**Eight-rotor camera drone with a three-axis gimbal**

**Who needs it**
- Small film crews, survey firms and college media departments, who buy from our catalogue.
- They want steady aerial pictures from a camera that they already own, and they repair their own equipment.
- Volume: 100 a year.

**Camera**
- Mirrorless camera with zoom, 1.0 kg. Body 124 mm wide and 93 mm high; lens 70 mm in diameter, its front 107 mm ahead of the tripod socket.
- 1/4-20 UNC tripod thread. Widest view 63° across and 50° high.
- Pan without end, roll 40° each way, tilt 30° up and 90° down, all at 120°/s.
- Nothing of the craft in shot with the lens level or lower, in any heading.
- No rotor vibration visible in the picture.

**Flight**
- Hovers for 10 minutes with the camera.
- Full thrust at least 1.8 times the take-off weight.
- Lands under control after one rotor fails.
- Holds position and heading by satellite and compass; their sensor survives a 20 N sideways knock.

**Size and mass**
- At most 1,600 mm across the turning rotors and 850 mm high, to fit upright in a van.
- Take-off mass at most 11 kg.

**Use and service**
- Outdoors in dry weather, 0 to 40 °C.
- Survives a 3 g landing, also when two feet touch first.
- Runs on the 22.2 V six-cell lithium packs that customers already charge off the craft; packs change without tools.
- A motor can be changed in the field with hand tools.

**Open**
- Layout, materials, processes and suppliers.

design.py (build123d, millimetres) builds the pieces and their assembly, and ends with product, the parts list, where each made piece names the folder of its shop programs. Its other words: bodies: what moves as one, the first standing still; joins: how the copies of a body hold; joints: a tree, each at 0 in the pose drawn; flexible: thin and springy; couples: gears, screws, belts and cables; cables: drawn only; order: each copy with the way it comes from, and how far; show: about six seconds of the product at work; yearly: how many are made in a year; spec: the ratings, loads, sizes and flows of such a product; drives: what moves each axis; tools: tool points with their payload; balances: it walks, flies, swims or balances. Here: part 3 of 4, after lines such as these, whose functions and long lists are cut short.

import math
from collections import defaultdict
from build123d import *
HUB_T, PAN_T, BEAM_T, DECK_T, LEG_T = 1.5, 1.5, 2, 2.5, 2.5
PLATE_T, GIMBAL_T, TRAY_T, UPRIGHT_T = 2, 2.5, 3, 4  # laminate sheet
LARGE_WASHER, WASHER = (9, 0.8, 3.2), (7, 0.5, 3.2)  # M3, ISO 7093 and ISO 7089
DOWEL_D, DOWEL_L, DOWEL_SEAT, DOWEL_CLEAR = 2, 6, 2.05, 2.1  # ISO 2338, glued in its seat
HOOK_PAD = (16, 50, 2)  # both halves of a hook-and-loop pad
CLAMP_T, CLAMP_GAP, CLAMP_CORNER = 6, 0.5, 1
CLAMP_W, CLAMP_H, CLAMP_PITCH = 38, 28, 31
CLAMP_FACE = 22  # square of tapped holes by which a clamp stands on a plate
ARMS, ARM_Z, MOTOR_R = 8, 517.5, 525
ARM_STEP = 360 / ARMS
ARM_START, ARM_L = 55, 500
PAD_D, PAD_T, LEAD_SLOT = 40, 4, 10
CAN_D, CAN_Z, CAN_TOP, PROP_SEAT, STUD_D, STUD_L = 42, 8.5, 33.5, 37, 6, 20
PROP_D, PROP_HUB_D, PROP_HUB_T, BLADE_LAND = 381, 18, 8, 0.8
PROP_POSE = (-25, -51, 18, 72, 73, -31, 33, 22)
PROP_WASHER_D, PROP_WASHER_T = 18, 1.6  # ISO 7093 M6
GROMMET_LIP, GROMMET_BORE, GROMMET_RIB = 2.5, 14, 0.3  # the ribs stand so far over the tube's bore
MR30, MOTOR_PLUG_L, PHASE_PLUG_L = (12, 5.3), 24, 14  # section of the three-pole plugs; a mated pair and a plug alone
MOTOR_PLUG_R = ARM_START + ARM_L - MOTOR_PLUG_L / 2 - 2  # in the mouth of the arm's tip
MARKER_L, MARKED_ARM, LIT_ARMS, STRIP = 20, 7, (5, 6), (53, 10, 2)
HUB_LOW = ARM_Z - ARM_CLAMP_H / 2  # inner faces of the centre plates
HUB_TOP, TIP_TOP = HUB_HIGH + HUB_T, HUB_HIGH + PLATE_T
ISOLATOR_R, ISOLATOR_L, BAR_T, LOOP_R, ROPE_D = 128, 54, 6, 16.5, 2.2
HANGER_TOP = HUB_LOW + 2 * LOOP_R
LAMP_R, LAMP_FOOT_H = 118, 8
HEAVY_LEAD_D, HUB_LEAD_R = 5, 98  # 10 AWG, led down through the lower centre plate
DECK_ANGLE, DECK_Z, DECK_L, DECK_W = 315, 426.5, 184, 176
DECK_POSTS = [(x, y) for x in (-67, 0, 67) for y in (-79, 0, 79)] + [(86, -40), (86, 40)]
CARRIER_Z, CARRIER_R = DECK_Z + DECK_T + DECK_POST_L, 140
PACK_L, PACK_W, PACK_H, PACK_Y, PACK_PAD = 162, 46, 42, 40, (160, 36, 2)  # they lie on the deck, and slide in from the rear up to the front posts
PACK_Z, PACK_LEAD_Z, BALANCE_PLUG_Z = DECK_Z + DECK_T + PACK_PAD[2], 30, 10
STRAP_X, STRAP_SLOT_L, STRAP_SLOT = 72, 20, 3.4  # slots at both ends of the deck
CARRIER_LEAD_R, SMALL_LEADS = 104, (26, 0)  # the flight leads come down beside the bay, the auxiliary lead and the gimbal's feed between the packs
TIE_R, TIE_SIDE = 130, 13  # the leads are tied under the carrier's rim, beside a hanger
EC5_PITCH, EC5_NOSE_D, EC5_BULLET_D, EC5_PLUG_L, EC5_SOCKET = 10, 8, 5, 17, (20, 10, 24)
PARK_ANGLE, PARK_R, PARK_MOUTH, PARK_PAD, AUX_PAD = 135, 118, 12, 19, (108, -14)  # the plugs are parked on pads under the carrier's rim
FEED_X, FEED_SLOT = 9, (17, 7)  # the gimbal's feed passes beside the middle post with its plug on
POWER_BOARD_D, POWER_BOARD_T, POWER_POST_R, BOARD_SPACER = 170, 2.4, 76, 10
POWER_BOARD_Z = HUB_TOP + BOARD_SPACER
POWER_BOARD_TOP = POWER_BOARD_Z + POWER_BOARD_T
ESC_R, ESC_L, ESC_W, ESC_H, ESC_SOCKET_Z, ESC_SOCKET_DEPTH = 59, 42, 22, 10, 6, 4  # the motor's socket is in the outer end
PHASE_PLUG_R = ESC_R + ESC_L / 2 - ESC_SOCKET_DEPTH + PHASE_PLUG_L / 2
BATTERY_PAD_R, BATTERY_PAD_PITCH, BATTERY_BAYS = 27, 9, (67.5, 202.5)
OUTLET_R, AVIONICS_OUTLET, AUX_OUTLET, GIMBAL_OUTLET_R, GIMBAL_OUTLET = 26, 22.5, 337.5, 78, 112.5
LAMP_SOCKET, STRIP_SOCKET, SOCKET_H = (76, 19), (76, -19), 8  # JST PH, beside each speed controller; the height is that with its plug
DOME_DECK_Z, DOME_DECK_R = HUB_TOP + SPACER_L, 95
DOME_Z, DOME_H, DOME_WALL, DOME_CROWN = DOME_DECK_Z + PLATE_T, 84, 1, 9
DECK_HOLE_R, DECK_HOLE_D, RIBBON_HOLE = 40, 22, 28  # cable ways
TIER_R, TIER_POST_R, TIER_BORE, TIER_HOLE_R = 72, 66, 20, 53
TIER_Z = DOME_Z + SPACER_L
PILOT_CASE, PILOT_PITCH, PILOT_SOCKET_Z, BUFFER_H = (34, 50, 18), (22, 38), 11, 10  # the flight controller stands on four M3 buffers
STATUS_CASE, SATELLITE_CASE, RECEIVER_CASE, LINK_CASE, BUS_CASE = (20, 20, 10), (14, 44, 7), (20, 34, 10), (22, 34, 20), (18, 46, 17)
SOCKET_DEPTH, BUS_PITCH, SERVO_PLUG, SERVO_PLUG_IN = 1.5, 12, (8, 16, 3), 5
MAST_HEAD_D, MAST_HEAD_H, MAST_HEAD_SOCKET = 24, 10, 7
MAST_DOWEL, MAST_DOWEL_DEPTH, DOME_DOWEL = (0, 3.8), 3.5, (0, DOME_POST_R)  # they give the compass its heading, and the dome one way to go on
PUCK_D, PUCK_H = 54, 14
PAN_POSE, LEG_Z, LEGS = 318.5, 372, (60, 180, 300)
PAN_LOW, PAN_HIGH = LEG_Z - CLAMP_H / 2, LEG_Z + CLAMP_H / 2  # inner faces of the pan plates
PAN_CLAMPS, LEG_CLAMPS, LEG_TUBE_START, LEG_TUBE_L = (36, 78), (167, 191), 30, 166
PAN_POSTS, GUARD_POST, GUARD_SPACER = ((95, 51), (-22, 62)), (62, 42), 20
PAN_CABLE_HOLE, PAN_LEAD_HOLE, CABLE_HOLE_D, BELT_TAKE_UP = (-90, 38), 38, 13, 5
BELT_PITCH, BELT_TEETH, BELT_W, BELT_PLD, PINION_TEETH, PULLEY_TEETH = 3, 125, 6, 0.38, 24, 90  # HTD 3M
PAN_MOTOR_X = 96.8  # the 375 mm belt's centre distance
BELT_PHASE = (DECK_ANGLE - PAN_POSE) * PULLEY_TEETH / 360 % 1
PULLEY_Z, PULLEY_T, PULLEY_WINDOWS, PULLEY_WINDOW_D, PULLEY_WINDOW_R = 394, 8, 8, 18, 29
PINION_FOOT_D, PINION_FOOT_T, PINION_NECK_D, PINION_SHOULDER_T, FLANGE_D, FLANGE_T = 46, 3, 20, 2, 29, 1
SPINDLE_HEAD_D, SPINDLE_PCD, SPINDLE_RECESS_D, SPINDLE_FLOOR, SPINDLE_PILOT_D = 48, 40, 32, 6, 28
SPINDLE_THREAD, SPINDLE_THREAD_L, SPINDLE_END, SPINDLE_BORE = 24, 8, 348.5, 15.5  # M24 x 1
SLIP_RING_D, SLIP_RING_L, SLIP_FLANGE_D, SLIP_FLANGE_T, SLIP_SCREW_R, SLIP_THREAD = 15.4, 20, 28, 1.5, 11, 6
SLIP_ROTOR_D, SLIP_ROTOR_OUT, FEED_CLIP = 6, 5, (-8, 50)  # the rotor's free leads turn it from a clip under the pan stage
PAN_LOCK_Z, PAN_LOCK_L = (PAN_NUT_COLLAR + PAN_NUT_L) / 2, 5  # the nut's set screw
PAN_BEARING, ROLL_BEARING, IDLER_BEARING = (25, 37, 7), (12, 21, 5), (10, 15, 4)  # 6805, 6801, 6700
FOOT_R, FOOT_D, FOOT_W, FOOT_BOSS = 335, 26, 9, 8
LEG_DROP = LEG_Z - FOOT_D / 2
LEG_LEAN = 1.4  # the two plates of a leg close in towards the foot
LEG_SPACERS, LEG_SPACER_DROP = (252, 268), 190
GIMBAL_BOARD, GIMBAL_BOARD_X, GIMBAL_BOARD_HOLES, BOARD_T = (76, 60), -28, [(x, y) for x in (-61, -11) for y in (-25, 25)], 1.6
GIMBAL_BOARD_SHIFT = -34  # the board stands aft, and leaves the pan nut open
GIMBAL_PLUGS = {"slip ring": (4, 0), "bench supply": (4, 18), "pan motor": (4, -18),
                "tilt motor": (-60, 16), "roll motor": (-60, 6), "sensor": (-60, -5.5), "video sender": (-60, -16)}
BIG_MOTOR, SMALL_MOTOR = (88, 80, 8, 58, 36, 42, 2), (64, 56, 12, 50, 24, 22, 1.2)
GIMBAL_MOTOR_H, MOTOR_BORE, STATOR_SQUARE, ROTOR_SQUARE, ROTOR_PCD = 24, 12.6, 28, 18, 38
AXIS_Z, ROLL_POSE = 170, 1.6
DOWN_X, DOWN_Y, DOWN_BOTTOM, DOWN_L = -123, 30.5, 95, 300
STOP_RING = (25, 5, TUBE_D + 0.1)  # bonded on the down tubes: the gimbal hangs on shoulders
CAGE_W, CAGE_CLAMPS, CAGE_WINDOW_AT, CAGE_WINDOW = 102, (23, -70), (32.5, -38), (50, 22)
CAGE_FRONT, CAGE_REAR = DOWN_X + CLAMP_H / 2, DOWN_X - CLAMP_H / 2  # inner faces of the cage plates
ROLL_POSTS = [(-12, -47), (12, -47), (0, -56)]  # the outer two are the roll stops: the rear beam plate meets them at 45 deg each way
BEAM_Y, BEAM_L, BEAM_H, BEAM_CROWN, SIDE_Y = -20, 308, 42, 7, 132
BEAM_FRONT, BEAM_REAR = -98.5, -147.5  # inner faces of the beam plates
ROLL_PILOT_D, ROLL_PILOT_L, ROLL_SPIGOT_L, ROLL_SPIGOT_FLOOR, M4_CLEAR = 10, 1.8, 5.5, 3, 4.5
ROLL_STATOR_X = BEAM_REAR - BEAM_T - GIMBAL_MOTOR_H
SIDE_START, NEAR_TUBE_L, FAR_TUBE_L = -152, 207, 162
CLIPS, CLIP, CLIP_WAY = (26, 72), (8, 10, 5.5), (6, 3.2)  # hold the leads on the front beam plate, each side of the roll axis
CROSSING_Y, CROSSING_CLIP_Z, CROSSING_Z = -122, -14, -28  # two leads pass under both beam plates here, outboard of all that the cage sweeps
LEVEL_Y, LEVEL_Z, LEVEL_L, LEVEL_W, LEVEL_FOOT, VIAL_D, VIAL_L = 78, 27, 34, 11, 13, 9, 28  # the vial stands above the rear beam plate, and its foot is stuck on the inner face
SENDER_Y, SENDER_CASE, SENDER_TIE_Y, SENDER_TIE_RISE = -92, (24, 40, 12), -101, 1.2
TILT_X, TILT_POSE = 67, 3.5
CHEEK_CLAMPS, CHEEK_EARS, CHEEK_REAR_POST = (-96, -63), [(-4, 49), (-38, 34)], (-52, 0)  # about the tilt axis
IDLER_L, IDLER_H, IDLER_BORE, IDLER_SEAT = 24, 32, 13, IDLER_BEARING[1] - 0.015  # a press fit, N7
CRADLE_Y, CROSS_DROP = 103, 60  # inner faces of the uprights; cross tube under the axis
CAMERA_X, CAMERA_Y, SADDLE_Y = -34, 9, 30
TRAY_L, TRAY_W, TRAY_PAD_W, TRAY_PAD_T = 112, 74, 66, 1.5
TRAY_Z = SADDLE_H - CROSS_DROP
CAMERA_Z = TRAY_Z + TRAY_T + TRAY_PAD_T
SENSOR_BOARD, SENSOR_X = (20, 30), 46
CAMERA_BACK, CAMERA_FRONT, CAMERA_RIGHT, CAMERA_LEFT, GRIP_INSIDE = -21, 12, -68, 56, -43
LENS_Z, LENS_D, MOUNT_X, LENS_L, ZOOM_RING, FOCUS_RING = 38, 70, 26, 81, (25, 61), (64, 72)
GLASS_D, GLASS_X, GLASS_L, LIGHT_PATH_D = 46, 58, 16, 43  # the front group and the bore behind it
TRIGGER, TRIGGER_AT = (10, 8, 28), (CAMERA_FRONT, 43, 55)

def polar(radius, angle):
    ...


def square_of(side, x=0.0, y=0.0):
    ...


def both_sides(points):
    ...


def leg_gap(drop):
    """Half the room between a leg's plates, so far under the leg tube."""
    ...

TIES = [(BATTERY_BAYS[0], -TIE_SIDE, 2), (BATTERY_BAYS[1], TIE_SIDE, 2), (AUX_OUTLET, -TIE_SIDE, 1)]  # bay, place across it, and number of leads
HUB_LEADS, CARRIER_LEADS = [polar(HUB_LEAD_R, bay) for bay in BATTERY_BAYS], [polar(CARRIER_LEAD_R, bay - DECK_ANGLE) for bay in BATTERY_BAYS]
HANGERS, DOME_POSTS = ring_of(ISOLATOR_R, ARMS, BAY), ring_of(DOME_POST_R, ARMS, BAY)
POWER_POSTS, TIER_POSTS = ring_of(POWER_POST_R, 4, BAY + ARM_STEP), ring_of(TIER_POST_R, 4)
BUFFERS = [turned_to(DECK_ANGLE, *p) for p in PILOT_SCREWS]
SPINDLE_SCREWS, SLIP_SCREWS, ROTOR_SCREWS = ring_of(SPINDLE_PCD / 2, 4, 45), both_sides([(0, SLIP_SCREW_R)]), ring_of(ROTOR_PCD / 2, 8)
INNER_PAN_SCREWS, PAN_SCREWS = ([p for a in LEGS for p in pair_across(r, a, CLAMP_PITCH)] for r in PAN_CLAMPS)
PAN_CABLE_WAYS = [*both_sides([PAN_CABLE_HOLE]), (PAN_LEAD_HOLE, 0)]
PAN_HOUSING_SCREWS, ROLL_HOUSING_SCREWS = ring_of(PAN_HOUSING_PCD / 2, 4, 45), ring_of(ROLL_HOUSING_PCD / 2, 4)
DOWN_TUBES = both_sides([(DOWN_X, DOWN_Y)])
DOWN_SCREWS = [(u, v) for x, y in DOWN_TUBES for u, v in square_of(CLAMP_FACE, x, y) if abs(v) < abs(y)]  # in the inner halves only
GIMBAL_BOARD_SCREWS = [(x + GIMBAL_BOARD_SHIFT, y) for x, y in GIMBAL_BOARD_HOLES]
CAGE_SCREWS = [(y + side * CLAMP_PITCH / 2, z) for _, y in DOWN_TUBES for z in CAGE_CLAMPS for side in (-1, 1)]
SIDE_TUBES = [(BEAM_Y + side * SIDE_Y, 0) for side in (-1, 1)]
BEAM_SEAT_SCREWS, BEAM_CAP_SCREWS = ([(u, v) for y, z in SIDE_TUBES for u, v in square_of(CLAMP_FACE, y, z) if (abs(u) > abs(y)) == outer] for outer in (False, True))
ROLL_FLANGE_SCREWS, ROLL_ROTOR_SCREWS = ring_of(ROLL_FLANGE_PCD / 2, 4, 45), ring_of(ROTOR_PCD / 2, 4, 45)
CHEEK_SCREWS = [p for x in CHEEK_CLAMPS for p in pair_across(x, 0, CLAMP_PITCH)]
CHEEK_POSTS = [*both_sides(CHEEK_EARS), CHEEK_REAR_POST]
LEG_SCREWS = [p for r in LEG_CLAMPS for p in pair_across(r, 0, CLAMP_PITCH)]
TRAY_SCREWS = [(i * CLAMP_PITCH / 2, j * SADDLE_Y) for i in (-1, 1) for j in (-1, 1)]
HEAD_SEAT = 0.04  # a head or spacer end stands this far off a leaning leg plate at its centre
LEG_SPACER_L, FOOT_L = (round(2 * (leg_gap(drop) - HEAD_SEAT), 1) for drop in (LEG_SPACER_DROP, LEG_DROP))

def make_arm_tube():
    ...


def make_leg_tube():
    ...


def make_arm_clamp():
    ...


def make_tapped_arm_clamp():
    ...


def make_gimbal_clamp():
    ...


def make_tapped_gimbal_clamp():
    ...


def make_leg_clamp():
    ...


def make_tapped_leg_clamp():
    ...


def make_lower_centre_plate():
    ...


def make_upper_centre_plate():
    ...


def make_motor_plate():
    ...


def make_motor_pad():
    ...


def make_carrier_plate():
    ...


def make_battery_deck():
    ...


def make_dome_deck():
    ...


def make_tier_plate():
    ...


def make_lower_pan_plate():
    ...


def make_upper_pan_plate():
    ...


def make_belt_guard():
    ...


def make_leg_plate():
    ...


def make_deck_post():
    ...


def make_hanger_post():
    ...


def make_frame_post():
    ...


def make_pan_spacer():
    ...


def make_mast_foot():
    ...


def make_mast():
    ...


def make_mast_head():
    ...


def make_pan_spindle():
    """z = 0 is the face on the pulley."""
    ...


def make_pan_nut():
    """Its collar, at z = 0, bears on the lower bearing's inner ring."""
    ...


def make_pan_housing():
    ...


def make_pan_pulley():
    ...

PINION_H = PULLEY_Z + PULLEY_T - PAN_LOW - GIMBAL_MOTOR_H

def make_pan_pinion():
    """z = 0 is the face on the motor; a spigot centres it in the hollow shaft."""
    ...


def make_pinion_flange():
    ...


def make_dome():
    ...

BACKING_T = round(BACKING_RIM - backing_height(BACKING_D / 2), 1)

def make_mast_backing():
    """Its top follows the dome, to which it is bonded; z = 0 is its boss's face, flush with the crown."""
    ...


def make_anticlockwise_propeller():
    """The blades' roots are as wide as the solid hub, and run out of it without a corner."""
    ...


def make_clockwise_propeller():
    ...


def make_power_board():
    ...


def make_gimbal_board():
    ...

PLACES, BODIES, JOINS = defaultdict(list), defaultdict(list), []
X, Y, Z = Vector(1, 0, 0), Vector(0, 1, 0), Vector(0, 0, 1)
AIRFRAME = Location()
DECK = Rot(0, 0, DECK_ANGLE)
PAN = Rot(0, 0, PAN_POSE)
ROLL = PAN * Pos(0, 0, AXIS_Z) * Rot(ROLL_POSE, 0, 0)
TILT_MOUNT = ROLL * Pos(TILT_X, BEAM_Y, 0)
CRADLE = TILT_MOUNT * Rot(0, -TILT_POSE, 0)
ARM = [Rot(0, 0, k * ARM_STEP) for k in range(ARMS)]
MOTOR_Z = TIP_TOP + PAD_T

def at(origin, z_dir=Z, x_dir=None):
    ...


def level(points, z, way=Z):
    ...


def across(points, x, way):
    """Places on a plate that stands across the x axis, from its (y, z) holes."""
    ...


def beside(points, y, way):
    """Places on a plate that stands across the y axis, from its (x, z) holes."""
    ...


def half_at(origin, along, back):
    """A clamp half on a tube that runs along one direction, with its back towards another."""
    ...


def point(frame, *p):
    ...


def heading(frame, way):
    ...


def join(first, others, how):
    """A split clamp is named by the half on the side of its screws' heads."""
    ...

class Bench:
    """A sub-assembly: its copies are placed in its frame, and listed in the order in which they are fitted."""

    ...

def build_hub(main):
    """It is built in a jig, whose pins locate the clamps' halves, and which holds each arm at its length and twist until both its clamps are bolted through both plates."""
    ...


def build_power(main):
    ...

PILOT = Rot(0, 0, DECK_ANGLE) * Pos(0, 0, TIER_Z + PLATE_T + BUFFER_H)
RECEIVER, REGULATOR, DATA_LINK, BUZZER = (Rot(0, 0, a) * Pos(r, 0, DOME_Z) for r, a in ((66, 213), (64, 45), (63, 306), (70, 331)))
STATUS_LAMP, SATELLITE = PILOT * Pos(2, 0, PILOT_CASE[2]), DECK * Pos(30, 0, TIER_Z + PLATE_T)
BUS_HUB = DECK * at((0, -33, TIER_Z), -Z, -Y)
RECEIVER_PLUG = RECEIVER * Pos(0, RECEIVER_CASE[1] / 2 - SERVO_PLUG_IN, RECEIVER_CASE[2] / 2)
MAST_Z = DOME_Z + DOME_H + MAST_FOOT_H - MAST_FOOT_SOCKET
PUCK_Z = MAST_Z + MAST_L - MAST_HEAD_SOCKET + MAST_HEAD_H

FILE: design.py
def build_top(main):
    tier = Bench("flight controller", AIRFRAME, "airframe")
    pilot, = tier.put("Flight controller", [PILOT])
    join(pilot, tier.put("Status lamp", [STATUS_LAMP]), "glue")  # double-sided foam tape
    tier.put("Buffer", level(BUFFERS, TIER_Z + PLATE_T), -Z)
    plate, = tier.put("Tier plate", [Pos(0, 0, TIER_Z)], -Z)
    tier.screws("Button", 6, level(BUFFERS, TIER_Z, -Z))
    for piece, place in (("Satellite receiver", SATELLITE), ("Bus hub", BUS_HUB)):
        join(plate, tier.put(piece, [place]), "glue")  # double-sided foam tape

    avionics = Bench("avionics", AIRFRAME, "airframe")
    deck, = avionics.put("Dome deck", [Pos(0, 0, DOME_DECK_Z)])
    join(deck, avionics.put("Dowel", level([DOME_DOWEL], DOME_DECK_Z)), "glue")
    for piece, place in (("Receiver", RECEIVER), ("Regulator", REGULATOR), ("Data link", DATA_LINK), ("Buzzer", BUZZER)):
        join(deck, avionics.put(piece, [place]), "glue")  # double-sided foam tape
    join("Receiver-1", avionics.put("Servo plug", [RECEIVER_PLUG], heading(RECEIVER, Y), 10), "press")  # its sprung contacts hold it, and a hand pulls it out
    avionics.put("Long spacer", level(TIER_POSTS, DOME_Z))
    avionics.screws("Button", 8, level(TIER_POSTS, DOME_DECK_Z, -Z))
    avionics.fit(tier, Z, 30)
    avionics.screws("Button", 8, level(TIER_POSTS, TIER_Z + PLATE_T))
    main.fit(avionics, Z, 60)

    # Foot, mast, head and puck are glued in a jig that sets the compass's nose by the dowel
    mast = Bench("mast", AIRFRAME, "airframe")
    foot, = mast.put("Mast foot", [Pos(0, 0, DOME_Z + DOME_H)])
    join(foot, mast.put("Dowel", level([MAST_DOWEL], DOME_Z + DOME_H + MAST_DOWEL_DEPTH - DOWEL_L), -Z), "glue")
    rod, = mast.put("Mast", [Pos(0, 0, MAST_Z)])
    head, = mast.put("Mast head", [Pos(0, 0, PUCK_Z - MAST_HEAD_H)])
    join(rod, [foot, head], "glue")
    join(head, mast.put("GPS puck", [Pos(0, 0, PUCK_Z)]), "glue")

    dome = Bench("dome", AIRFRAME, "airframe")
    crown = DOME_Z + DOME_H
    shell, = dome.put("Dome", [Pos(0, 0, DOME_Z)])
    join(shell, dome.put("Mast backing", [Pos(0, 0, crown)], -Z, 90), "glue")  # with clear polyurethane over its whole top, in a jig that sets its dowel hole by the dome's
    dome.fit(mast, Z, 20)
    # Metal on metal, at 1 N m; the screw has a dry locking patch (DIN 267-28), because liquid locker crazes polycarbonate
    dome.put("Mast screw", [at((0, 0, crown - BACKING_T), -Z)], travel=90)
    main.fit(dome, Z, 90)
    main.put("Nylon screw", level(DOME_POSTS, DOME_Z + DOME_WALL), travel=10)


PARKS = [(side, Rot(0, 0, side * PARK_ANGLE)) for side in (1, -1)]


def build_bay(main):
    spindle, floor = Bench("spindle", DECK, "airframe"), PULLEY_Z + PULLEY_T + SPINDLE_FLOOR
    spindle.put("Pan spindle", [Pos(0, 0, PULLEY_Z + PULLEY_T)])
    spindle.step([spindle.copy("Slip ring", Pos(0, 0, floor)), spindle.copy("Slip ring rotor", Pos(0, 0, floor), "pan stage")], Z, 50)
    spindle.put("Button screw M3x6", level(SLIP_SCREWS, floor + SLIP_FLANGE_T), travel=25)

    bay = Bench("battery bay", DECK, "airframe")
    deck, = bay.put("Battery deck", [Pos(0, 0, DECK_Z)])
    join(deck, bay.put("Pack pad", level(both_sides([(0, PACK_Y)]), DECK_Z + DECK_T)), "glue")  # self-adhesive
    bay.put("Feed grommet", [Pos(FEED_X, 0, DECK_Z)])
    bay.put("Deck post", level(DECK_POSTS, DECK_Z + DECK_T))
    bay.screws("Button", 8, level(DECK_POSTS, DECK_Z, -Z))
    bay.fit(spindle, -Z, 30)
    bay.put("Pan pulley", [Pos(0, 0, PULLEY_Z)], -Z, 70)
    bay.screws("Button", 35, level(SPINDLE_SCREWS, DECK_Z + DECK_T))
    carrier, = bay.put("Carrier plate", [Pos(0, 0, CARRIER_Z)])
    pads = [*(park * Pos(PARK_R, side * PARK_PAD) for side, park in PARKS), Pos(*AUX_PAD)]
    join(carrier, bay.put("Hook pad", [pad * Pos(0, 0, CARRIER_Z - HOOK_PAD[2]) for pad in pads], -Z, 20), "glue")
    bay.put("Plate grommet", level([*CARRIER_LEADS, SMALL_LEADS], CARRIER_Z))
    bay.screws("Button", 8, level(DECK_POSTS, CARRIER_Z + HUB_T))
    bay.put("Hanger post", level(HANGERS, CARRIER_Z + HUB_T))
    bay.screws("Button", 8, level(HANGERS, CARRIER_Z, -Z))
    main.fit(bay, -Z, 60)
    main.screws("Cap", 12, level(HANGERS, HANGER_TOP + BAR_T))


def build_leg(stage, angle):
    """Fits a leg to its tube, which the pan stage already holds."""
    frame, stage.frame = stage.frame, PAN * Rot(0, 0, angle) * Pos(0, 0, LEG_Z)
    cos, sin = polar(1, LEG_LEAN)
    outside = lambda drop: leg_gap(drop) + LEG_T / cos + HEAD_SEAT
    _, halves = (stage.put(piece, [at((r, 0, 0), X * side, Z) for r in LEG_CLAMPS], Y * -side) for side, piece in ((-1, "Tapped leg clamp"), (1, "Leg clamp")))
    spacers = [(r, -LEG_SPACER_DROP) for r in LEG_SPACERS]
    for side in (-1, 1):
        place = at((0, side * CLAMP_H / 2, 0), (0, -cos, side * sin), X) * Pos(0, 0, -LEG_T if side > 0 else 0)
        stage.put("Leg plate", [place], Y * side)
        if side < 0:
            stage.put("Leg spacer", beside(spacers, -LEG_SPACER_L / 2, Y))
            stage.put("Foot", beside([(FOOT_R, -LEG_DROP)], 0, Y))
    for side, length in ((1, 8), (-1, 22)):  # the long screws cross the slit
        stage.screws("Button", length, [at((r, side * outside(-z), z), Y * side) for r, z in LEG_SCREWS])
        stage.screws("Button", 8, beside(spacers, side * outside(LEG_SPACER_DROP), Y * side))
    stage.screws("Button", 22, beside([(FOOT_R, -LEG_DROP)], outside(LEG_DROP), Y))
    stage.put("Lock nut", beside([(FOOT_R, -LEG_DROP)], -outside(LEG_DROP), -Y))
    plug = stage.put("Tube plug", [at((LEG_TUBE_START + LEG_TUBE_L, 0, 0), X)])
    stage.frame = frame
    return halves, plug


PAN_UNDER, PAN_TOP = PAN_LOW - PAN_T, PAN_HIGH + PAN_T
GIMBAL_BOARD_Z, GUARD_Z = PAN_UNDER - BOARD_SPACER, PAN_TOP + GUARD_SPACER


def build_pan_stage(main):
    stage, posts = Bench("pan stage", PAN, "pan stage"), both_sides([*PAN_POSTS, GUARD_POST])

    def clamps_for_down_tubes(bench, z, way):
        for x, y in DOWN_TUBES:
            bench.clamp_seat((x, y, z + way.Z * CLAMP_T / 2), Z, Y * math.copysign(1, y), way)
        bench.screws("Button", 8, level(DOWN_SCREWS, z - way.Z * PAN_T, -way))

    plate, = stage.put("Lower pan plate", [Pos(0, 0, PAN_UNDER)])
    stage.put("Cable grommet", level(PAN_CABLE_WAYS, PAN_UNDER))
    join(plate, stage.put("Lead clip", [at((*FEED_CLIP, PAN_UNDER), -Z, Y)]), "glue")  # self-adhesive
    stage.put("Board spacer", level(GIMBAL_BOARD_SCREWS, GIMBAL_BOARD_Z), -Z)
    stage.screws("Button", 6, level(GIMBAL_BOARD_SCREWS, PAN_LOW))
    stage.put("Pan housing", [Pos(0, 0, PAN_LOW)])
    stage.put("Frame post", level(posts, PAN_LOW))
    stage.screws("Button", 8, level(PAN_HOUSING_SCREWS + posts, PAN_UNDER, -Z))
    stage.bearing("Pan bearing", Pos(0, 0, PAN_LOW), Z, 40, "airframe", "pan stage")
    stage.put("Pan spacer", [Pos(0, 0, PAN_LOW + PAN_BEARING[2])], body="airframe")
    stage.bearing("Pan bearing", Pos(0, 0, PAN_HIGH - PAN_BEARING[2]), Z, 20, "airframe", "pan stage")
    in_mesh = (0.5 + BELT_PHASE) * 360 / PINION_TEETH
    stage.gimbal_motor("Pan", BIG_MOTOR, Pos(PAN_MOTOR_X, 0, PAN_LOW) * Rot(0, 0, in_mesh), Z, "pan stage", "pan rotor", -in_mesh)
    stage.washed("Button", 6, level(square_of(STATOR_SQUARE, PAN_MOTOR_X), PAN_UNDER, -Z), large=True)
    pinion = Pos(PAN_MOTOR_X, 0, PAN_LOW + GIMBAL_MOTOR_H) * Rot(0, 0, in_mesh)
    stage.put("Pan pinion", [pinion], body="pan rotor")
    stage.screws("Button", 6, [pinion * p for p in level(ROTOR_SCREWS, PINION_FOOT_T)], "pan rotor")
    stage.put("Pinion flange", [pinion * Pos(0, 0, PINION_H)], body="pan rotor")
    stage.screws("Button", 6, [pinion * Pos(0, 0, PINION_H + FLANGE_T)], "pan rotor")
    clamps_for_down_tubes(stage, PAN_LOW, Z)

    roots = lambda back: [stage.put("Gimbal clamp", [Rot(0, 0, a) * half_at((r, 0, LEG_Z), X, back) for a in LEGS], Z, 50) for r in PAN_CLAMPS]
    roots(-Z)
    tubes = stage.put("Leg tube", [Rot(0, 0, a) * at((LEG_TUBE_START, 0, LEG_Z), X) for a in LEGS], Z, 60)
    halves = roots(Z)
    lid = Bench("upper pan plate", PAN, "pan stage")
    lid.put("Upper pan plate", [Pos(0, 0, PAN_HIGH)])
    lid.put("Cable grommet", level(PAN_CABLE_WAYS, PAN_HIGH))
    clamps_for_down_tubes(lid, PAN_HIGH, -Z)
    stage.fit(lid, Z, 40)
    stage.screws("Button", 8, level(PAN_HOUSING_SCREWS + both_sides(PAN_POSTS), PAN_TOP))
    stage.put("Washer M3", level(INNER_PAN_SCREWS + PAN_SCREWS, PAN_TOP))
    stage.put("Leg root screw", level(INNER_PAN_SCREWS + PAN_SCREWS, PAN_TOP + WASHER[1]), travel=37)
    stage.put("Washer M3", level(INNER_PAN_SCREWS + PAN_SCREWS, PAN_UNDER, -Z))
    stage.put("Nut", level(INNER_PAN_SCREWS + PAN_SCREWS, PAN_UNDER - WASHER[1], -Z))
    for angle, leg_tube, *its_halves in zip(LEGS, tubes, *halves):
        leg_halves, plug = build_leg(stage, angle)
        join(leg_tube, its_halves + leg_halves, "clamp")
        join(leg_tube, plug, "press")

    # The endless belt is laid over the pinion with the motor slid inwards, and tensioned in the motor's slots once the stage is on
    stage.wind("Pan belt", [Pos(0, 0, PULLEY_Z + PULLEY_T / 2)])
    stage.put("Guard spacer", level(both_sides([GUARD_POST]), PAN_TOP))
    guard, = stage.put("Belt guard", [Pos(0, 0, GUARD_Z)])
    stage.screws("Button", 30, level(both_sides([GUARD_POST]), GUARD_Z + GIMBAL_T))
    join(guard, stage.put("XT60 plug", [BENCH_PLUG]), "glue")  # parked on a hook-and-loop pad, clear of the belt

    main.fit(stage, -Z, 70)
    main.frame, main.body = PAN, "pan stage"
    nut = at((0, 0, PAN_LOW), -Z)
    main.put("Pan nut", [nut], body="airframe")
    main.put("Set screw", [nut * at((0, SPINDLE_THREAD / 2 + PAN_LOCK_L, PAN_LOCK_Z), Y)], travel=10, body="airframe")
    main.put("Gimbal board", [at((GIMBAL_BOARD_SHIFT, 0, GIMBAL_BOARD_Z), -Z)])
    main.screws("Button", 6, level(GIMBAL_BOARD_SCREWS, GIMBAL_BOARD_Z - BOARD_T, -Z))


def build_cage():
    """The down tubes with the roll bearings between them; also gives the tubes."""
    cage = Bench("gimbal", CAGE, "pan stage")
    back = CAGE_REAR - GIMBAL_T
    cage.put("Cage plate", [at((back, 0, 0), X)])
    cage.put("Roll post", across(ROLL_POSTS, back, -X))
    cage.screws("Button", 8, across(ROLL_POSTS, CAGE_REAR, X))
    cage.put("Roll housing", [at((CAGE_REAR, 0, 0), X)])
    cage.screws("Button", 8, across(ROLL_HOUSING_SCREWS, back, -X))
    cage.bearing("Roll bearing", at((CAGE_REAR, 0, 0), X), X, 40, "roll frame", "pan stage")
    cage.put("Roll spacer", [at((CAGE_REAR + ROLL_BEARING[2], 0, 0), X)], body="roll frame")
    cage.bearing("Roll bearing", at((CAGE_FRONT - ROLL_BEARING[2], 0, 0), X), X, 20, "roll frame", "pan stage")
    halves = lambda side: [half_at((x, y, z), Z, side) for x, y in DOWN_TUBES for z in CAGE_CLAMPS]
    cage.put("Gimbal clamp", halves(-X), X, 40)
    tubes = []
    for k, (x, y) in enumerate(DOWN_TUBES, 1):
        hanger = Bench(f"down tube {k}", CAGE, "pan stage")
        tubes += hanger.put("Down tube", [Pos(x, y, DOWN_BOTTOM - AXIS_Z)])
        join(tubes[-1], hanger.put("Stop ring", [Pos(x, y, CAGE_CLAMPS[0] - CLAMP_T / 2 - STOP_RING[1])], -Z, 110), "glue")  # the cage's upper clamp sits on it
        cage.fit(hanger, X, 40)
    front = cage.put("Gimbal clamp", halves(X), X)
    for k, down_tube in enumerate(tubes):
        join(down_tube, front[2 * k:2 * k + 2], "clamp")
    cage.put("Cage plate", [at((CAGE_FRONT, 0, 0), X)])
    cage.washed("Cap", 40, across(CAGE_SCREWS, CAGE_FRONT + GIMBAL_T, X), large=True)  # the washers keep the screws' tips off the rear beam plate
    cage.put("Nut", across(CAGE_SCREWS, back, -X))
    cage.screws("Button", 8, across(ROLL_HOUSING_SCREWS, CAGE_FRONT + GIMBAL_T, X))
    for down_tube, grommet in zip(tubes, cage.put("Grommet", level(DOWN_TUBES, DOWN_BOTTOM - AXIS_Z, -Z))):
        join(down_tube, [grommet], "press")
    return cage, tubes


def hang_gimbal(main, gimbal, tubes):
    """The down tubes go up through the open clamps; then these are closed, and the tubes get their upper rings."""
    main.fit(gimbal, -Z, 60)
    for (x, y), down_tube in zip(DOWN_TUBES, tubes):
        caps = [cap for z in (PAN_LOW + CLAMP_T / 2, PAN_HIGH - CLAMP_T / 2) for cap in main.clamp_cap((x, y, z), Z, Y * math.copysign(1, y))]
        join(down_tube, caps, "clamp")
        join(down_tube, main.put("Stop ring", [Pos(x, y, PAN_TOP)], travel=12), "glue")
        join(down_tube, main.put("Grommet", [Pos(x, y, DOWN_BOTTOM + DOWN_L)], travel=12), "press")

def build_beam(gimbal):
    """Gives the near and the far side tube."""
    def clamps(x, way, fit, screws, bench):
        """One half of both clamps on a plate, and its screws."""
        halves = [fit((x + way.X * CLAMP_T / 2, y, 0), X, Y * math.copysign(1, y)) for y, _ in SIDE_TUBES]
        bench.screws("Button", 8, across(screws, x - way.X * BEAM_T, -way))
        return halves

    seats = lambda bench, x, way: clamps(x, way, lambda *place: bench.clamp_seat(*place, way), BEAM_SEAT_SCREWS, bench)

    front = Bench("front beam", ROLL, "roll frame")
    plate, = front.put("Front beam plate", [at((BEAM_FRONT, 0, 0), X)])
    crossing = lambda x, way: at((x, CROSSING_Y, CROSSING_CLIP_Z), way, Z)
    clips = [*across([(side * y, 0) for y in CLIPS for side in (-1, 1)], BEAM_FRONT + BEAM_T, X), crossing(BEAM_FRONT + BEAM_T, X)]
    join(plate, front.put("Lead clip", clips), "glue")  # self-adhesive
    front.put("Roll shaft", [at((BEAM_FRONT, 0, 0), -X)])
    front.washed("Button", 8, across(ROLL_FLANGE_SCREWS, BEAM_FRONT + BEAM_T, X))
    seats(front, BEAM_FRONT, -X)
    gimbal.fit(front, X, 60)
    gimbal.frame, gimbal.body = ROLL, "roll frame"
    gimbal.put("Roll collar", [at((CAGE_REAR, 0, 0), -X)], travel=50)

    rear, back = Bench("rear beam", ROLL, "roll frame"), BEAM_REAR - BEAM_T
    plate, = rear.put("Rear beam plate", [at((back, 0, 0), X)])
    rear.put("Roll spigot", [at((back, 0, 0), -X)])
    rear.gimbal_motor("Roll", SMALL_MOTOR, at((ROLL_STATOR_X, 0, 0), X), -X, "pan stage", "roll frame", -ROLL_POSE)
    rear.washed("Button", 6, across(ROLL_ROTOR_SCREWS, BEAM_REAR, X))
    seats(rear, BEAM_REAR, X)
    sender = rear.step([rear.copy("Video sender", SENDER), rear.copy("Aerial cap", SENDER * at((0, -70, 7), -Y))], -X, 30)
    spirit = at((BEAM_REAR + LEVEL_W / 2, LEVEL_Y, LEVEL_Z), Z, Y)
    join(plate, [sender[0], rear.step([rear.copy("Level", spirit), rear.copy("Level vial", spirit)], X, 30)[0]], "glue")  # foam tape
    join(plate, rear.wind("Sender tie", [at((BEAM_REAR, SENDER_TIE_Y, SENDER_TIE_RISE / 2), -X)]), "tie")
    join(plate, rear.put("Lead clip", [crossing(back, -X)]), "glue")  # self-adhesive
    gimbal.fit(rear, -X, 50)
    gimbal.put("Cap screw M4x12", [at((back - ROLL_SPIGOT_L, 0, 0), -X)], travel=40)
    tubes = [gimbal.put(piece, [at((SIDE_START, y, 0), X)], X, 70)[0] for piece, (y, _) in zip(("Near side tube", "Far side tube"), SIDE_TUBES)]
    caps = [clamps(x, way, gimbal.clamp_cap, BEAM_CAP_SCREWS, gimbal) for x, way in ((BEAM_FRONT, -X), (BEAM_REAR, X))]
    for side_tube, *halves in zip(tubes, *caps):
        join(side_tube, sum(halves, []), "clamp")
    join(tubes[0], gimbal.put("Grommet", across(SIDE_TUBES[:1], SIDE_START, -X)), "press")

    gimbal.frame, gimbal.body = CAGE, "pan stage"
    gimbal.put("Roll motor plate", [at((ROLL_STATOR_X - GIMBAL_T, 0, 0), X)], -X)
    gimbal.screws("Button", 8, across(ROLL_POSTS, ROLL_STATOR_X - GIMBAL_T, -X))
    gimbal.screws("Button", 6, across(square_of(STATOR_SQUARE), ROLL_STATOR_X - GIMBAL_T, -X))  # last, where the centred rotor has put the stator
    return tubes


def build_cradle():
    cradle, outside = Bench("cradle", CRADLE, "cradle"), CRADLE_Y + UPRIGHT_T
    cross, = cradle.put("Cross tube", [at((0, -CRADLE_Y, -CROSS_DROP), Y)])
    for side in (-1, 1):
        join(cross, cradle.standing_clamp((0, side * (CRADLE_Y - CLAMP_T / 2), -CROSS_DROP), Y, -Z, Y * side), "clamp")
    _, caps = (cradle.put(piece, [half_at((0, CAMERA_Y + y, -CROSS_DROP), Y, back) for y in (-SADDLE_Y, SADDLE_Y)], back) for piece, back in (("Tray saddle", Z), ("Gimbal clamp", -Z)))
    join(cross, caps, "clamp")
    screws = [(x, CAMERA_Y + y) for x, y in TRAY_SCREWS]
    cradle.screws("Button", 25, level(screws, -CROSS_DROP - CLAMP_H / 2, -Z))
    tray, = cradle.put("Camera tray", [Pos(0, CAMERA_Y, TRAY_Z)])
    cradle.screws("Countersunk", 8, level(screws, TRAY_Z + TRAY_T))
    join(tray, cradle.put("Tray pad", [Pos(0, CAMERA_Y, TRAY_Z + TRAY_T)]), "glue")
    join(tray, cradle.put("Sensor board", [at((SENSOR_X, CAMERA_Y, TRAY_Z), -Z)]), "glue")  # thin double-sided tape
    for side, y in ((-1, -CRADLE_Y), (1, outside)):
        cradle.put("Upright", [at((0, y, 0), -Y)], Y * side)
        cradle.screws("Button", 10, beside(square_of(CLAMP_FACE, 0, -CROSS_DROP), side * outside, Y * side))
    cradle.put("Idler stub", [at((0, -outside, 0), -Y)])
    cradle.put("Clamp disc", [at((0, -CRADLE_Y, 0), Y)])
    cradle.screws("Button", 12, beside(square_of(ROTOR_SQUARE), GIMBAL_T - CRADLE_Y, Y))
    return cradle


def build_tilt(gimbal, near_tube, far_tube):
    inner, outer = SIDE_Y - CLAMP_H / 2, SIDE_Y + CLAMP_H / 2
    gimbal.frame, gimbal.body = TILT_MOUNT, "roll frame"
    join(near_tube, gimbal.standing_clamp((-(IDLER_L + CLAMP_T) / 2, -SIDE_Y, 0), X, -Y, X), "clamp")
    _, caps = (gimbal.put("Gimbal clamp", [half_at((x, SIDE_Y, 0), X, back) for x in CHEEK_CLAMPS], back) for back in (Y, -Y))
    join(far_tube, caps, "clamp")
    drive = Bench("tilt drive", TILT_MOUNT, "roll frame")
    drive.put("Outer cheek", [at((0, outer + GIMBAL_T, 0), -Y)])
    drive.gimbal_motor("Tilt", BIG_MOTOR, at((0, outer, 0), -Y) * Rot(0, 0, TILT_POSE), -Y, "roll frame", "cradle", -TILT_POSE)
    drive.screws("Button", 6, beside(square_of(STATOR_SQUARE), outer + GIMBAL_T, Y))
    drive.put("Frame post", beside(CHEEK_POSTS, outer, -Y))
    drive.screws("Button", 8, beside(CHEEK_POSTS, outer + GIMBAL_T, Y))
    gimbal.fit(drive, Y, 50)
    gimbal.put("Inner cheek", [at((0, inner, 0), -Y)])
    gimbal.screws("Button", 8, beside(CHEEK_POSTS, inner - GIMBAL_T, -Y))
    gimbal.screws("Cap", 40, beside(CHEEK_SCREWS, inner - GIMBAL_T, -Y))
    gimbal.put("Nut", beside(CHEEK_SCREWS, outer + GIMBAL_T, Y))

    gimbal.frame, gimbal.body = CRADLE, "cradle"
    gimbal.put("Tilt hub", [at((0, outer - GIMBAL_MOTOR_H, 0), -Y)])
    gimbal.fit(build_cradle(), X, 130)
    gimbal.put("Clamp disc", [at((0, CRADLE_Y, 0), -Y)])
    gimbal.screws("Button", 25, beside(square_of(ROTOR_SQUARE), CRADLE_Y - GIMBAL_T, -Y))

    gimbal.frame, gimbal.body = TILT_MOUNT, "roll frame"
    idler = Bench("idler", TILT_MOUNT, "roll frame")
    housing_block, = idler.put("Idler block", [at((0, -SIDE_Y, 0), Y)])
    join(housing_block, idler.bearing("Idler bearing", at((0, -inner - IDLER_BEARING[2], 0), Y), Y, 20, "cradle", "roll frame")[1:], "press")
    gimbal.fit(idler, -Y, 40)
    gimbal.screws("Button", 30, across(square_of(CLAMP_FACE, -SIDE_Y, 0), IDLER_L / 2, X))


def build_camera(main):
    main.frame, main.body = CAMERA, "cradle"
    lens = at((MOUNT_X, 0, LENS_Z), X)
    camera, zoom, _ = main.step([main.copy("Camera", Location()), main.copy("Lens", lens), main.copy("Lens glass", lens * Pos(0, 0, GLASS_X))], X, 200)
    main.put("Tripod screw", [at((0, 0, -TRAY_PAD_T - TRAY_T), -Z)], travel=15)
    join(camera, main.put("Shutter trigger", [at(TRIGGER_AT, X)]), "glue")  # hook-and-loop pad
    band, = main.wind("Lens band", [Location()])
    join(band, [zoom, "Camera tray-1"], "tie")  # an endless band, stretched on from the front


PARK_Z = CARRIER_Z - HOOK_PAD[2] - EC5_SOCKET[1] / 2
PACK_SOCKETS = [park * at((PARK_R, side * PARK_MOUTH, PARK_Z), Y * -side) for side, park in PARKS]


def build_supply(main):
    """As it stands on the ground, the second flight lead is unplugged and the auxiliary plug hangs free. For flight the one goes into its pack's socket, the other onto its pad."""
    main.frame, main.body = DECK, "airframe"
    packs = [main.copy("Flight pack", Pos(0, y, PACK_Z)) for y in (PACK_Y, -PACK_Y)]
    main.steps.append({"put": packs, "path": [heading(DECK, 2 * Z), heading(DECK, -240 * X)]})
    for pack, y in zip(packs, (PACK_Y, -PACK_Y)):
        for strap in main.wind("Pack strap", level([(-STRAP_X, y), (STRAP_X, y)], DECK_Z)):  # they stay in their slots, and are closed over the pack at the deck's ends
            join(strap, [pack, "Battery deck-1"], "tie")
    sockets = [main.put("EC5 socket", [place], -Z, 20)[0] for place in PACK_SOCKETS]
    for k, socket in enumerate(sockets, 1):
        join(socket, [f"Hook pad-{k}"], "glue")  # one half of the pad is stuck on the socket, and peels off with it
    join(sockets[0], main.put("EC5 plug", PACK_SOCKETS[:1], travel=12), "press")  # its sprung bullets hold it, and a hand pulls it out
    main.frame = AIRFRAME
    main.put("EC5 plug", [LOOSE_PLUG], -X)
    main.put("XT60 plug", [AUX_PLUG], X)


def build_rotors(main):
    for k in range(ARMS):
        main.frame, main.body = Pos(*polar(MOTOR_R, k * ARM_STEP), MOTOR_Z + PROP_SEAT), f"rotor {k + 1}"
        main.put("Anticlockwise propeller" if k % 2 else "Clockwise propeller", [Rot(0, 0, PROP_POSE[k])])
        main.put("Propeller washer", [Pos(0, 0, PROP_HUB_T)])
        main.put("Propeller nut", [Pos(0, 0, PROP_HUB_T + PROP_WASHER_T)])


CAGE = PAN * Pos(0, 0, AXIS_Z)
CAMERA = CRADLE * Pos(CAMERA_X, CAMERA_Y, CAMERA_Z)
SENDER = at((BEAM_REAR - BEAM_T, SENDER_Y, 0), -X, -Y)
BENCH_PLUG = Pos(PAN_MOTOR_X - 1, 0, GUARD_Z + GIMBAL_T) * Rot(0, 0, 75)
LOOSE_PLUG, AUX_PLUG = Pos(-158, -80, 420), Location((124, -110, 412), (0, -15, -55))

MAIN = Bench("octocopter", AIRFRAME, "airframe")
build_hub(MAIN)
build_bay(MAIN)
build_power(MAIN)
build_top(MAIN)
build_pan_stage(MAIN)
GIMBAL, DOWN_TUBE_COPIES = build_cage()
build_tilt(GIMBAL, *build_beam(GIMBAL))
hang_gimbal(MAIN, GIMBAL, DOWN_TUBE_COPIES)
build_camera(MAIN)
build_supply(MAIN)
build_rotors(MAIN)


# ======== Cables
def cable(d, finish, *stretches):
    """Each stretch is a body, a frame and points in it; a point may end in its own direction."""
    stops = [(body, Vector(point(frame, *p[:3])), Vector(heading(frame, p[3])) if len(p) > 3 else None) for body, frame, points in stretches for p in points]
    through = []
    for k, (body, here, way) in enumerate(stops):
        before, after = stops[max(k - 1, 0)][1], stops[min(k + 1, len(stops) - 1)][1]
        way = way or sum(((b - a).normalized() for a, b in ((before, here), (here, after)) if (b - a).length), Vector())
        through.append([body, [round(v, 2) for v in here], [round(v, 4) for v in way.normalized()]])
    return {"d": d, "finish": finish, "through": through}


def fixed(d, finish, frame, points):
    return cable(d, finish, ("airframe", frame, points))


def rotor_cables():
    tip, out, laid = ARM_START + ARM_L + GROMMET_LIP, TIP_TOP + PAD_T / 2, HUB_TOP + 1.6
    mouth, plug_r, plug_z = POWER_BOARD_TOP + SOCKET_H, PHASE_PLUG_R + PHASE_PLUG_L / 2, POWER_BOARD_TOP + ESC_SOCKET_Z
    for arm in ARM:
        for y, finish in ((-3, "#1f8fd0 plastic"), (0, "white plastic"), (3, "#e0452e plastic")):
            yield fixed(2.8, finish, arm, [(MOTOR_R + 12, y, out, X), (tip, y, out, X), (tip + 8.5, y, (out + ARM_Z) / 2, -Z), (tip, y, ARM_Z, -X), (MOTOR_PLUG_R + MOTOR_PLUG_L / 2, y, ARM_Z, -X)])
            # Out of the arm's root in a slack loop, under the power board and round its rim
            yield fixed(2.8, finish, arm, [(MOTOR_PLUG_R - MOTOR_PLUG_L / 2, y, ARM_Z, -X), (43, y, ARM_Z, -X), (34.5, y, (ARM_Z + laid) / 2, Z), (43, y, laid, X),
                                           (plug_r + 2, y, laid, X), (plug_r + 10.5, y, (laid + plug_z) / 2, Z), (plug_r + 2, y, plug_z, -X), (plug_r, y, plug_z, -X)])
        for x, finish in ((-1, "#d8302a plastic"), (1, "black rubber")):
            yield fixed(1.2, finish, arm, [(LAMP_R - 10, 8 + x, HUB_TOP + 14, -X), (94, 14 + x, mouth - 2), (82, 18 + x, mouth + 5, -X), (LAMP_SOCKET[0] + x, LAMP_SOCKET[1], mouth, -Z)])
    for k in LIT_ARMS:
        for side, finish in ((-1, "#e8c820 plastic"), (1, "#3f7fd0 plastic")):
            y, low = 1.3 * side, ARM_Z - 4.3
            yield fixed(2.2, finish, ARM[k], [(STRIP_SOCKET[0] + side, STRIP_SOCKET[1], mouth, Z), (84, y - 18, mouth + 6.5, X), (93, y - 14, plug_z - 4, -Z), (82, y - 8, laid, -X), (44, y - 8, laid, -X),
                                              (33, y - 4, ARM_Z + 6, -Z), (45, y, low, X), (tip + 7, y, low, X), (tip + 13.5, 3 * side, HUB_LOW + 1.5, -Z), (tip + 7, 3 * side, HUB_LOW - 4, -X),
                                              (MOTOR_R + STRIP[0] / 2, 3 * side, HUB_LOW - 1, -X)])


def battery_cables():
    r, tied, end, lead_z = HEAVY_LEAD_D / 2, CARRIER_Z - HEAVY_LEAD_D / 2, -PACK_L / 2, PACK_Z + PACK_LEAD_Z

    def down_to_tie(tie, side):
        """From the power board in a slack bend, down through the grommets of the lower centre plate and the carrier, and through the tie."""
        (bay, across_bay, _), y = tie, side * r
        return "airframe", Rot(0, 0, bay), [(BATTERY_PAD_R, side * BATTERY_PAD_PITCH / 2, POWER_BOARD_Z, -Z), (52, y, ARM_Z - 1, X), (74, y, ARM_Z - 1, X), (HUB_LEAD_R - 2, y, HUB_LOW - 1, X - 2 * Z),
                                            (CARRIER_LEAD_R, y + across_bay / 4, CARRIER_Z - 2, X - Z), (117, y + across_bay * 0.8, tied - 4, X), (TIE_R, y + across_bay, tied, X), (TIE_R + 4, y + across_bay, tied, X)]

    for side, finish in ((1, "#d8302a plastic"), (-1, "black rubber")):
        y, pole = side * r, side * EC5_PITCH / 2
        yield cable(HEAVY_LEAD_D, finish, down_to_tie(TIES[0], side), ("airframe", DECK * PARKS[0][1], [(146 - y, -52 + y, 478, Y), (PARK_R + 10 - pole, -28, 480)]),
                    ("airframe", DECK * PACK_SOCKETS[0], [(-pole, 0, EC5_PLUG_L, -Z)]))
        yield cable(HEAVY_LEAD_D, finish, down_to_tie(TIES[1], side), ("airframe", LOOSE_PLUG, [(pole, 0, 30, -Z), (pole, 0, EC5_PLUG_L, -Z)]))
        for (way, park), socket in zip(PARKS, PACK_SOCKETS):
            yield cable(HEAVY_LEAD_D, finish, ("airframe", DECK * socket, [(-pole, 0, -EC5_SOCKET[2], -Z)]),
                        ("airframe", DECK, [(end - 46, way * (PACK_Y - 2 + y), (PARK_Z + lead_z) / 2 - 2, -Z), (end - 22, way * (PACK_Y + y), lead_z - 4, X), (end, way * (PACK_Y + y), lead_z, X)]))
    for y in (PACK_Y, -PACK_Y):  # the balance leads
        yield fixed(1.2, "white plastic", DECK * Pos(end, y, PACK_Z + BALANCE_PLUG_Z), [(0, 0, 14, -X), (-6, 0, 10, -Z), (-2, 0, 4, -Z)])


def avionics_cables():
    mouth, tier, side = POWER_BOARD_TOP + SOCKET_H, TIER_Z + PLATE_T, TIER_Z + PLATE_T + BUFFER_H + PILOT_SOCKET_Z
    front, end = (size / 2 - SOCKET_DEPTH for size in PILOT_CASE[:2])
    bus, bus_z = BUS_CASE[0] / 2 - SOCKET_DEPTH, BUS_CASE[2] / 2
    up_to_pilot = lambda angle, y=0: ("airframe", Rot(0, 0, angle), [(TIER_HOLE_R - 5, y, tier - 2, Z), (32, y, side, -X), (front if angle == DECK_ANGLE else end, y, side, -X)])
    yield fixed(1, "grey plastic", AIRFRAME, [(0, 0, mouth, Z), (0, 8, DOME_Z + 8, Z), (0, -4, TIER_Z - 4, Z), (0, 0, tier + BUFFER_H, Z)])  # the fourteen-way ribbon hangs slack
    yield cable(3, "#d8302a plastic", ("airframe", AIRFRAME, [(*polar(OUTLET_R, AVIONICS_OUTLET), mouth, Z), (DECK_HOLE_R - 5, 4, DOME_Z)]), ("airframe", REGULATOR, [(-19, -14, 9), (-10, -12, 7, X)]))
    yield cable(3, "black rubber", ("airframe", REGULATOR, [(-6, 0, 12, Z)]), up_to_pilot(45))
    yield cable(2, "#a8adb0 plastic", ("airframe", BUS_HUB, [(bus, 0, bus_z, X)]), up_to_pilot(225))
    yield cable(2, "#e0602e plastic", ("airframe", RECEIVER_PLUG, [(0, SERVO_PLUG[1], 0, Y), (-1, 24, 9, Z)]), ("airframe", BUS_HUB, [(bus + 9, -BUS_PITCH, bus_z, -X), (bus, -BUS_PITCH, bus_z, -X)]))
    yield cable(2, "black rubber", ("airframe", DATA_LINK, [(-LINK_CASE[0] / 2, -10, 14, -X)]), ("airframe", BUS_HUB, [(0, -BUS_CASE[1] / 2, bus_z, Y)]))
    yield cable(1.2, "#d8302a plastic", ("airframe", SATELLITE, [(0, SATELLITE_CASE[1] / 2, 4, Y), (-10, 35, 11, -X)]), ("airframe", PILOT, [(6, end + 5, PILOT_SOCKET_Z, -Y), (6, end, PILOT_SOCKET_Z, -Y)]))
    yield cable(1.6, "black rubber", ("airframe", STATUS_LAMP, [(STATUS_CASE[0] / 2, -2, 6, X), (16, -2, 6, X), (22.5, -2, -0.5, -Z)]), ("airframe", PILOT, [(front + 2.5, -2, PILOT_SOCKET_Z, -X), (front, -2, PILOT_SOCKET_Z, -X)]))
    for y, finish in ((6.5, "#d8302a plastic"), (8, "black rubber")):
        yield cable(1.2, finish, ("airframe", BUZZER, [(-4, y - 6, 9, Z)]), up_to_pilot(DECK_ANGLE, y))
    yield cable(4, "#33363b plastic", ("airframe", AIRFRAME, [(PUCK_D / 2 - 1, -3, PUCK_Z + 6, X), (33, -18, 722), (37, -40, 684), (42, -62, 649), (42, -84, 613), (39, -96, 587), (30, -100, 565), (12, -82, 558),
                                                              (2, -53, 557.6, Y), (2, -40, 567), (19, -32, 578)]), up_to_pilot(DECK_ANGLE, 3))
    for start, hole, tube_end, tip in ((-8, (-DECK_HOLE_R + 3, -3), [(-43, 3, 557.5), (-62, 30, 557.5), (-95, 70, 557), (-132, 91, 557)], [(-153, 97, 557), (-173, 104, 545)]),
                                       (0, (-5, -DECK_HOLE_R + 4), [(3, -32, 557.5), (35, -22, 557.5), (91, -5, 557), (121, -16, 556)], [(143, -24, 554), (155, -23, 538)]),
                                       (8, (-1, -DECK_HOLE_R), [(16, -52, 557.5), (47, -84, 557.5), (67, -119, 551), (75, -134, 530)], [(76, -137, 512), (66, -150, 484)])):
        yield cable(2.6, "black rubber", ("airframe", RECEIVER, [(-RECEIVER_CASE[0] / 2, start, 6, -X)]), ("airframe", AIRFRAME, [(*hole, DOME_Z + 3, -Z), *tube_end]))
        yield fixed(5, "white plastic", AIRFRAME, [tube_end[-1], tip[0]])
        yield fixed(1.6, "#e8c020 plastic", AIRFRAME, [(*tip[0], Vector(tip[0]) - Vector(tube_end[-1])), tip[1]])

def gimbal_cables():
    mouth, face, cheek, near = GIMBAL_BOARD_Z - BOARD_T - 6, BEAM_FRONT + BEAM_T + 5, SIDE_Y + CLAMP_H / 2, BEAM_Y - SIDE_Y

    clipped = BEAM_FRONT + BEAM_T + 1 + CLIP_WAY[1] / 2

    def from_plug(plug, way):
        x, y = GIMBAL_PLUGS[plug]
        socket = Vector(x + GIMBAL_BOARD_SHIFT, y, mouth)
        return "pan stage", PAN, [(*socket, -Z), (*(socket + 9 * way - 9 * Z), way)]

    def down_the_tube(plug, shift):
        side, (hole_x, hole_y), top = math.copysign(1, GIMBAL_PLUGS[plug][1]), PAN_CABLE_HOLE, DOWN_BOTTOM + DOWN_L + GROMMET_LIP
        up, down = side * hole_y + shift, side * DOWN_Y + shift
        return [from_plug(plug, Y * side), ("pan stage", PAN, [(hole_x, up, mouth + 3, Z), (hole_x, up, top, Z), ((hole_x + DOWN_X) / 2, (up + down) / 2, top + 16),
                                                               (DOWN_X, down, top, -Z), (DOWN_X, down, DOWN_BOTTOM, -Z)])]

    def over_the_roll_axis(plug, shift):
        """Up the front of the beam to its axis, where rolling only twists a lead."""
        side = math.copysign(1, GIMBAL_PLUGS[plug][1])
        return [*down_the_tube(plug, shift), ("pan stage", CAGE, [(-108, side * 24 + shift, -90, X), (face, side * 12 + shift, -74, Z), (face, side * 6 + shift, -50, Z)]),
                ("roll frame", ROLL, [(face, side * 6 + shift, -10, Z), *((clipped, side * y, -0.6 * shift * side, Y * side) for clip in CLIPS for y in (clip - 5, clip + 5))])]

    def round_the_cage(plug, shift):
        """On along the front beam plate, and under both plates between two clips."""
        y, behind = CROSSING_Y - 0.6 * shift, BEAM_REAR - BEAM_T - 1 - CLIP_WAY[1] / 2
        bend = CROSSING_CLIP_Z - 5 - CROSSING_Z
        return [*over_the_roll_axis(plug, shift), ("roll frame", ROLL, [(clipped, CROSSING_Y + 12, 0.6 * shift, -Y), *((clipped, y, CROSSING_CLIP_Z + z, -Z) for z in (4, -5)), (clipped - bend, y, CROSSING_Z, -X),
                                                                        (behind + bend, y, CROSSING_Z, -X), *((behind, y, CROSSING_CLIP_Z + z, Z) for z in (-5, 5))])]

    def into_cradle(z):
        """Along the inside of the near side tube, and out through the hollow idler."""
        return [("roll frame", ROLL, [(SIDE_START - 14, near + 12, 8 + 2 * z, -Y), (SIDE_START - GROMMET_LIP, near, z, X), (TILT_X - 8, near, z, X), (TILT_X, near + 7, z, Y)]),
                ("cradle", CRADLE, [(0, GIMBAL_T + 2 - CRADLE_Y, z, Y)])]

    # The slip ring's own six leads, sleeved, with a JST PH plug at each end
    flange, (clip_x, clip_y), clip_z = PULLEY_Z + PULLEY_T + SPINDLE_FLOOR, FEED_CLIP, PAN_UNDER - 1 - CLIP_WAY[1] / 2
    yield cable(3, "black rubber", ("airframe", Rot(0, 0, GIMBAL_OUTLET), [(GIMBAL_OUTLET_R, 0, POWER_BOARD_TOP + SOCKET_H, Z), (83, 7, 559), (91, 13, 547, -Z), (79, 8, 537), (56, 0, 537, -X), (12, 0, 522)]),
                ("airframe", DECK, [(SMALL_LEADS[0] - 5, -3, CARRIER_Z + 4, -Z), (FEED_X, 0, DECK_Z + 16, -Z), (FEED_X, 0, DECK_Z + 2, -Z), (0, 0, flange + SLIP_FLANGE_T, -Z)]))
    yield cable(3, "black rubber", from_plug("slip ring", Y), ("pan stage", PAN, [(-32, 46, 336), (-21, 68, 348, X), (clip_x, clip_y + 5, clip_z, -Y), (clip_x, clip_y - 5, clip_z, -Y), (-2, 13, 337, -Y),
                                                                                (0, 0, SPINDLE_END, Z), (0, 0, flange - SLIP_RING_L - SLIP_ROTOR_OUT, Z)]))
    tied, aux = CARRIER_Z - HEAVY_LEAD_D / 2, Rot(0, 0, AUX_OUTLET)
    yield cable(HEAVY_LEAD_D, "black rubber", ("airframe", aux, [(OUTLET_R, 0, POWER_BOARD_Z, -Z)]),
                ("airframe", DECK, [(SMALL_LEADS[0] - 6, 5, HUB_LOW + 8, -Z), (SMALL_LEADS[0] + 2, 4, CARRIER_Z - 1, X - Z), (48, 7, tied - 5, X), (70, 10, tied - 4)]),
                ("airframe", aux, [(TIE_R - 4, -TIE_SIDE, tied, X), (TIE_R + 4, -TIE_SIDE, tied, X)]), ("airframe", AIRFRAME, [(138, -92, 470), (144, -104, 435, -Z)]), ("airframe", AUX_PLUG, [(0, 10, 4, -Y)]))
    for y, finish in ((-3.2, "#d8302a plastic"), (3.2, "black rubber")):
        way = [(16, y + 8, mouth - 9), (PAN_LEAD_HOLE - 2, y, PAN_UNDER - 4, Z), (PAN_LEAD_HOLE - 2, y, PAN_HIGH - 1, Z), (42, y, PAN_TOP + 2.7, X), (48, y, PULLEY_Z + 4, Z), (56, y, GUARD_Z + 5, X)]
        yield cable(2, finish, from_plug("bench supply", X), ("pan stage", PAN, way), ("pan stage", PAN * BENCH_PLUG, [(y, 9.5, 4, -Y)]))
    yield cable(3, "black rubber", from_plug("pan motor", X),
                ("pan stage", PAN, [(18, -8, mouth - 7), (PAN_LEAD_HOLE, 0, PAN_UNDER - 2, Z), (PAN_LEAD_HOLE + 11, 0, PAN_LOW + 5, X), (PAN_MOTOR_X - BIG_MOTOR[3] / 2, 0, PAN_LOW + 2.5, X)]))
    yield cable(3, "black rubber", *down_the_tube("roll motor", -2),
                ("pan stage", CAGE, [(-144, 33, -91, -X), (-169, 40, -68), (ROLL_STATOR_X + 2.5, 42, -16, Z), (ROLL_STATOR_X + 2.5, SMALL_MOTOR[3] / 2, 0, -Y)]))
    x, z = polar(BIG_MOTOR[3] / 2, 200)
    yield cable(3, "black rubber", *over_the_roll_axis("tilt motor", 2), ("roll frame", ROLL, [(-82, 100, -13), (-60, 112, -16)]),
                ("roll frame", TILT_MOUNT, [(-100, SIDE_Y, -22, X), (-62, cheek - 6, -22, X), (x, cheek - 2.5, z, Vector(-x, 0, -z))]))
    yield cable(2, "black rubber", *round_the_cage("sensor", 2), *into_cradle(-1.1),
                ("cradle", CRADLE, [(-3, -92, -12), (-16, -90, -40), (-22, -60, -50), (-22, CAMERA_Y - 30, -46, Y), (0, CAMERA_Y - 22, -44, X), (34, CAMERA_Y - 23, -42, X), (SENSOR_X, CAMERA_Y - 15, TRAY_Z - BOARD_T - 1.5, Y)]))
    yield cable(2, "black rubber", *round_the_cage("video sender", -2), ("roll frame", ROLL * SENDER, [(12, 4, 6, -X)]))
    yield cable(2, "black rubber", ("roll frame", ROLL * SENDER, [(12, 12, 6, X)]), *into_cradle(1.1), ("cradle", CAMERA, [(28, -98, 46), (6, -86, 50), (-4, CAMERA_RIGHT, 50, Y)]))
    yield cable(1.6, "black rubber", ("cradle", CAMERA, [(TRIGGER_AT[0] + 10, TRIGGER_AT[1] + TRIGGER[0] / 2, TRIGGER_AT[2], Y), (15, 63, 52), (2, 64, 50), (-3, CAMERA_LEFT, 50, -Y)]))


def copies(name, piece):
    return [piece.moved(place) for place in PLACES[name]]


if __name__ == "__main__":
    assembly = Compound(children=[
        *copies("Lower centre plate", make_lower_centre_plate()),  # Lower centre plate
        *copies("Upper centre plate", make_upper_centre_plate()),  # Upper centre plate
        *copies("Arm tube", make_arm_tube()),  # Arm tube
        *copies("Arm clamp", make_arm_clamp()),  # Arm clamp
        *copies("Tapped arm clamp", make_tapped_arm_clamp()),  # Tapped arm clamp
        *copies("Motor plate", make_motor_plate()),  # Motor plate
        *copies("Motor pad", make_motor_pad()),  # Motor pad
        *copies("Clockwise propeller", make_clockwise_propeller()),  # Clockwise propeller
        *copies("Anticlockwise propeller", make_anticlockwise_propeller()),  # Anticlockwise propeller
        *copies("Power board", make_power_board()),  # Power board
        *copies("Dome deck", make_dome_deck()),  # Dome deck
        *copies("Tier plate", make_tier_plate()),  # Tier plate
        *copies("Dome", make_dome()),  # Dome
        *copies("Mast foot", make_mast_foot()),  # Mast foot
        *copies("Mast backing", make_mast_backing()),  # Mast backing
        *copies("Mast", make_mast()),  # Mast
        *copies("Mast head", make_mast_head()),  # Mast head
        *copies("Hanger post", make_hanger_post()),  # Hanger post
        *copies("Carrier plate", make_carrier_plate()),  # Carrier plate
        *copies("Deck post", make_deck_post()),  # Deck post
        *copies("Battery deck", make_battery_deck()),  # Battery deck
        *copies("Pan spindle", make_pan_spindle()),  # Pan spindle
        *copies("Pan pulley", make_pan_pulley()),  # Pan pulley
        *copies("Pan spacer", make_pan_spacer()),  # Pan spacer
        *copies("Pan nut", make_pan_nut()),  # Pan nut
        *copies("Pan housing", make_pan_housing()),  # Pan housing
        *copies("Lower pan plate", make_lower_pan_plate()),  # Lower pan plate
        *copies("Upper pan plate", make_upper_pan_plate()),  # Upper pan plate
        *copies("Frame post", make_frame_post()),  # Frame post
        *copies("Pan pinion", make_pan_pinion()),  # Pan pinion
        *copies("Pinion flange", make_pinion_flange()),  # Pinion flange
        *copies("Belt guard", make_belt_guard()),  # Belt guard
        *copies("Gimbal clamp", make_gimbal_clamp()),  # Gimbal clamp
        *copies("Tapped gimbal clamp", make_tapped_gimbal_clamp()),  # Tapped gimbal clamp
        *copies("Gimbal board", make_gimbal_board()),  # Gimbal board
        *copies("Leg tube", make_leg_tube()),  # Leg tube
        *copies("Leg clamp", make_leg_clamp()),  # Leg clamp
        *copies("Tapped leg clamp", make_tapped_leg_clamp()),  # Tapped leg clamp
        *copies("Leg plate", make_leg_plate()),  # Leg plate
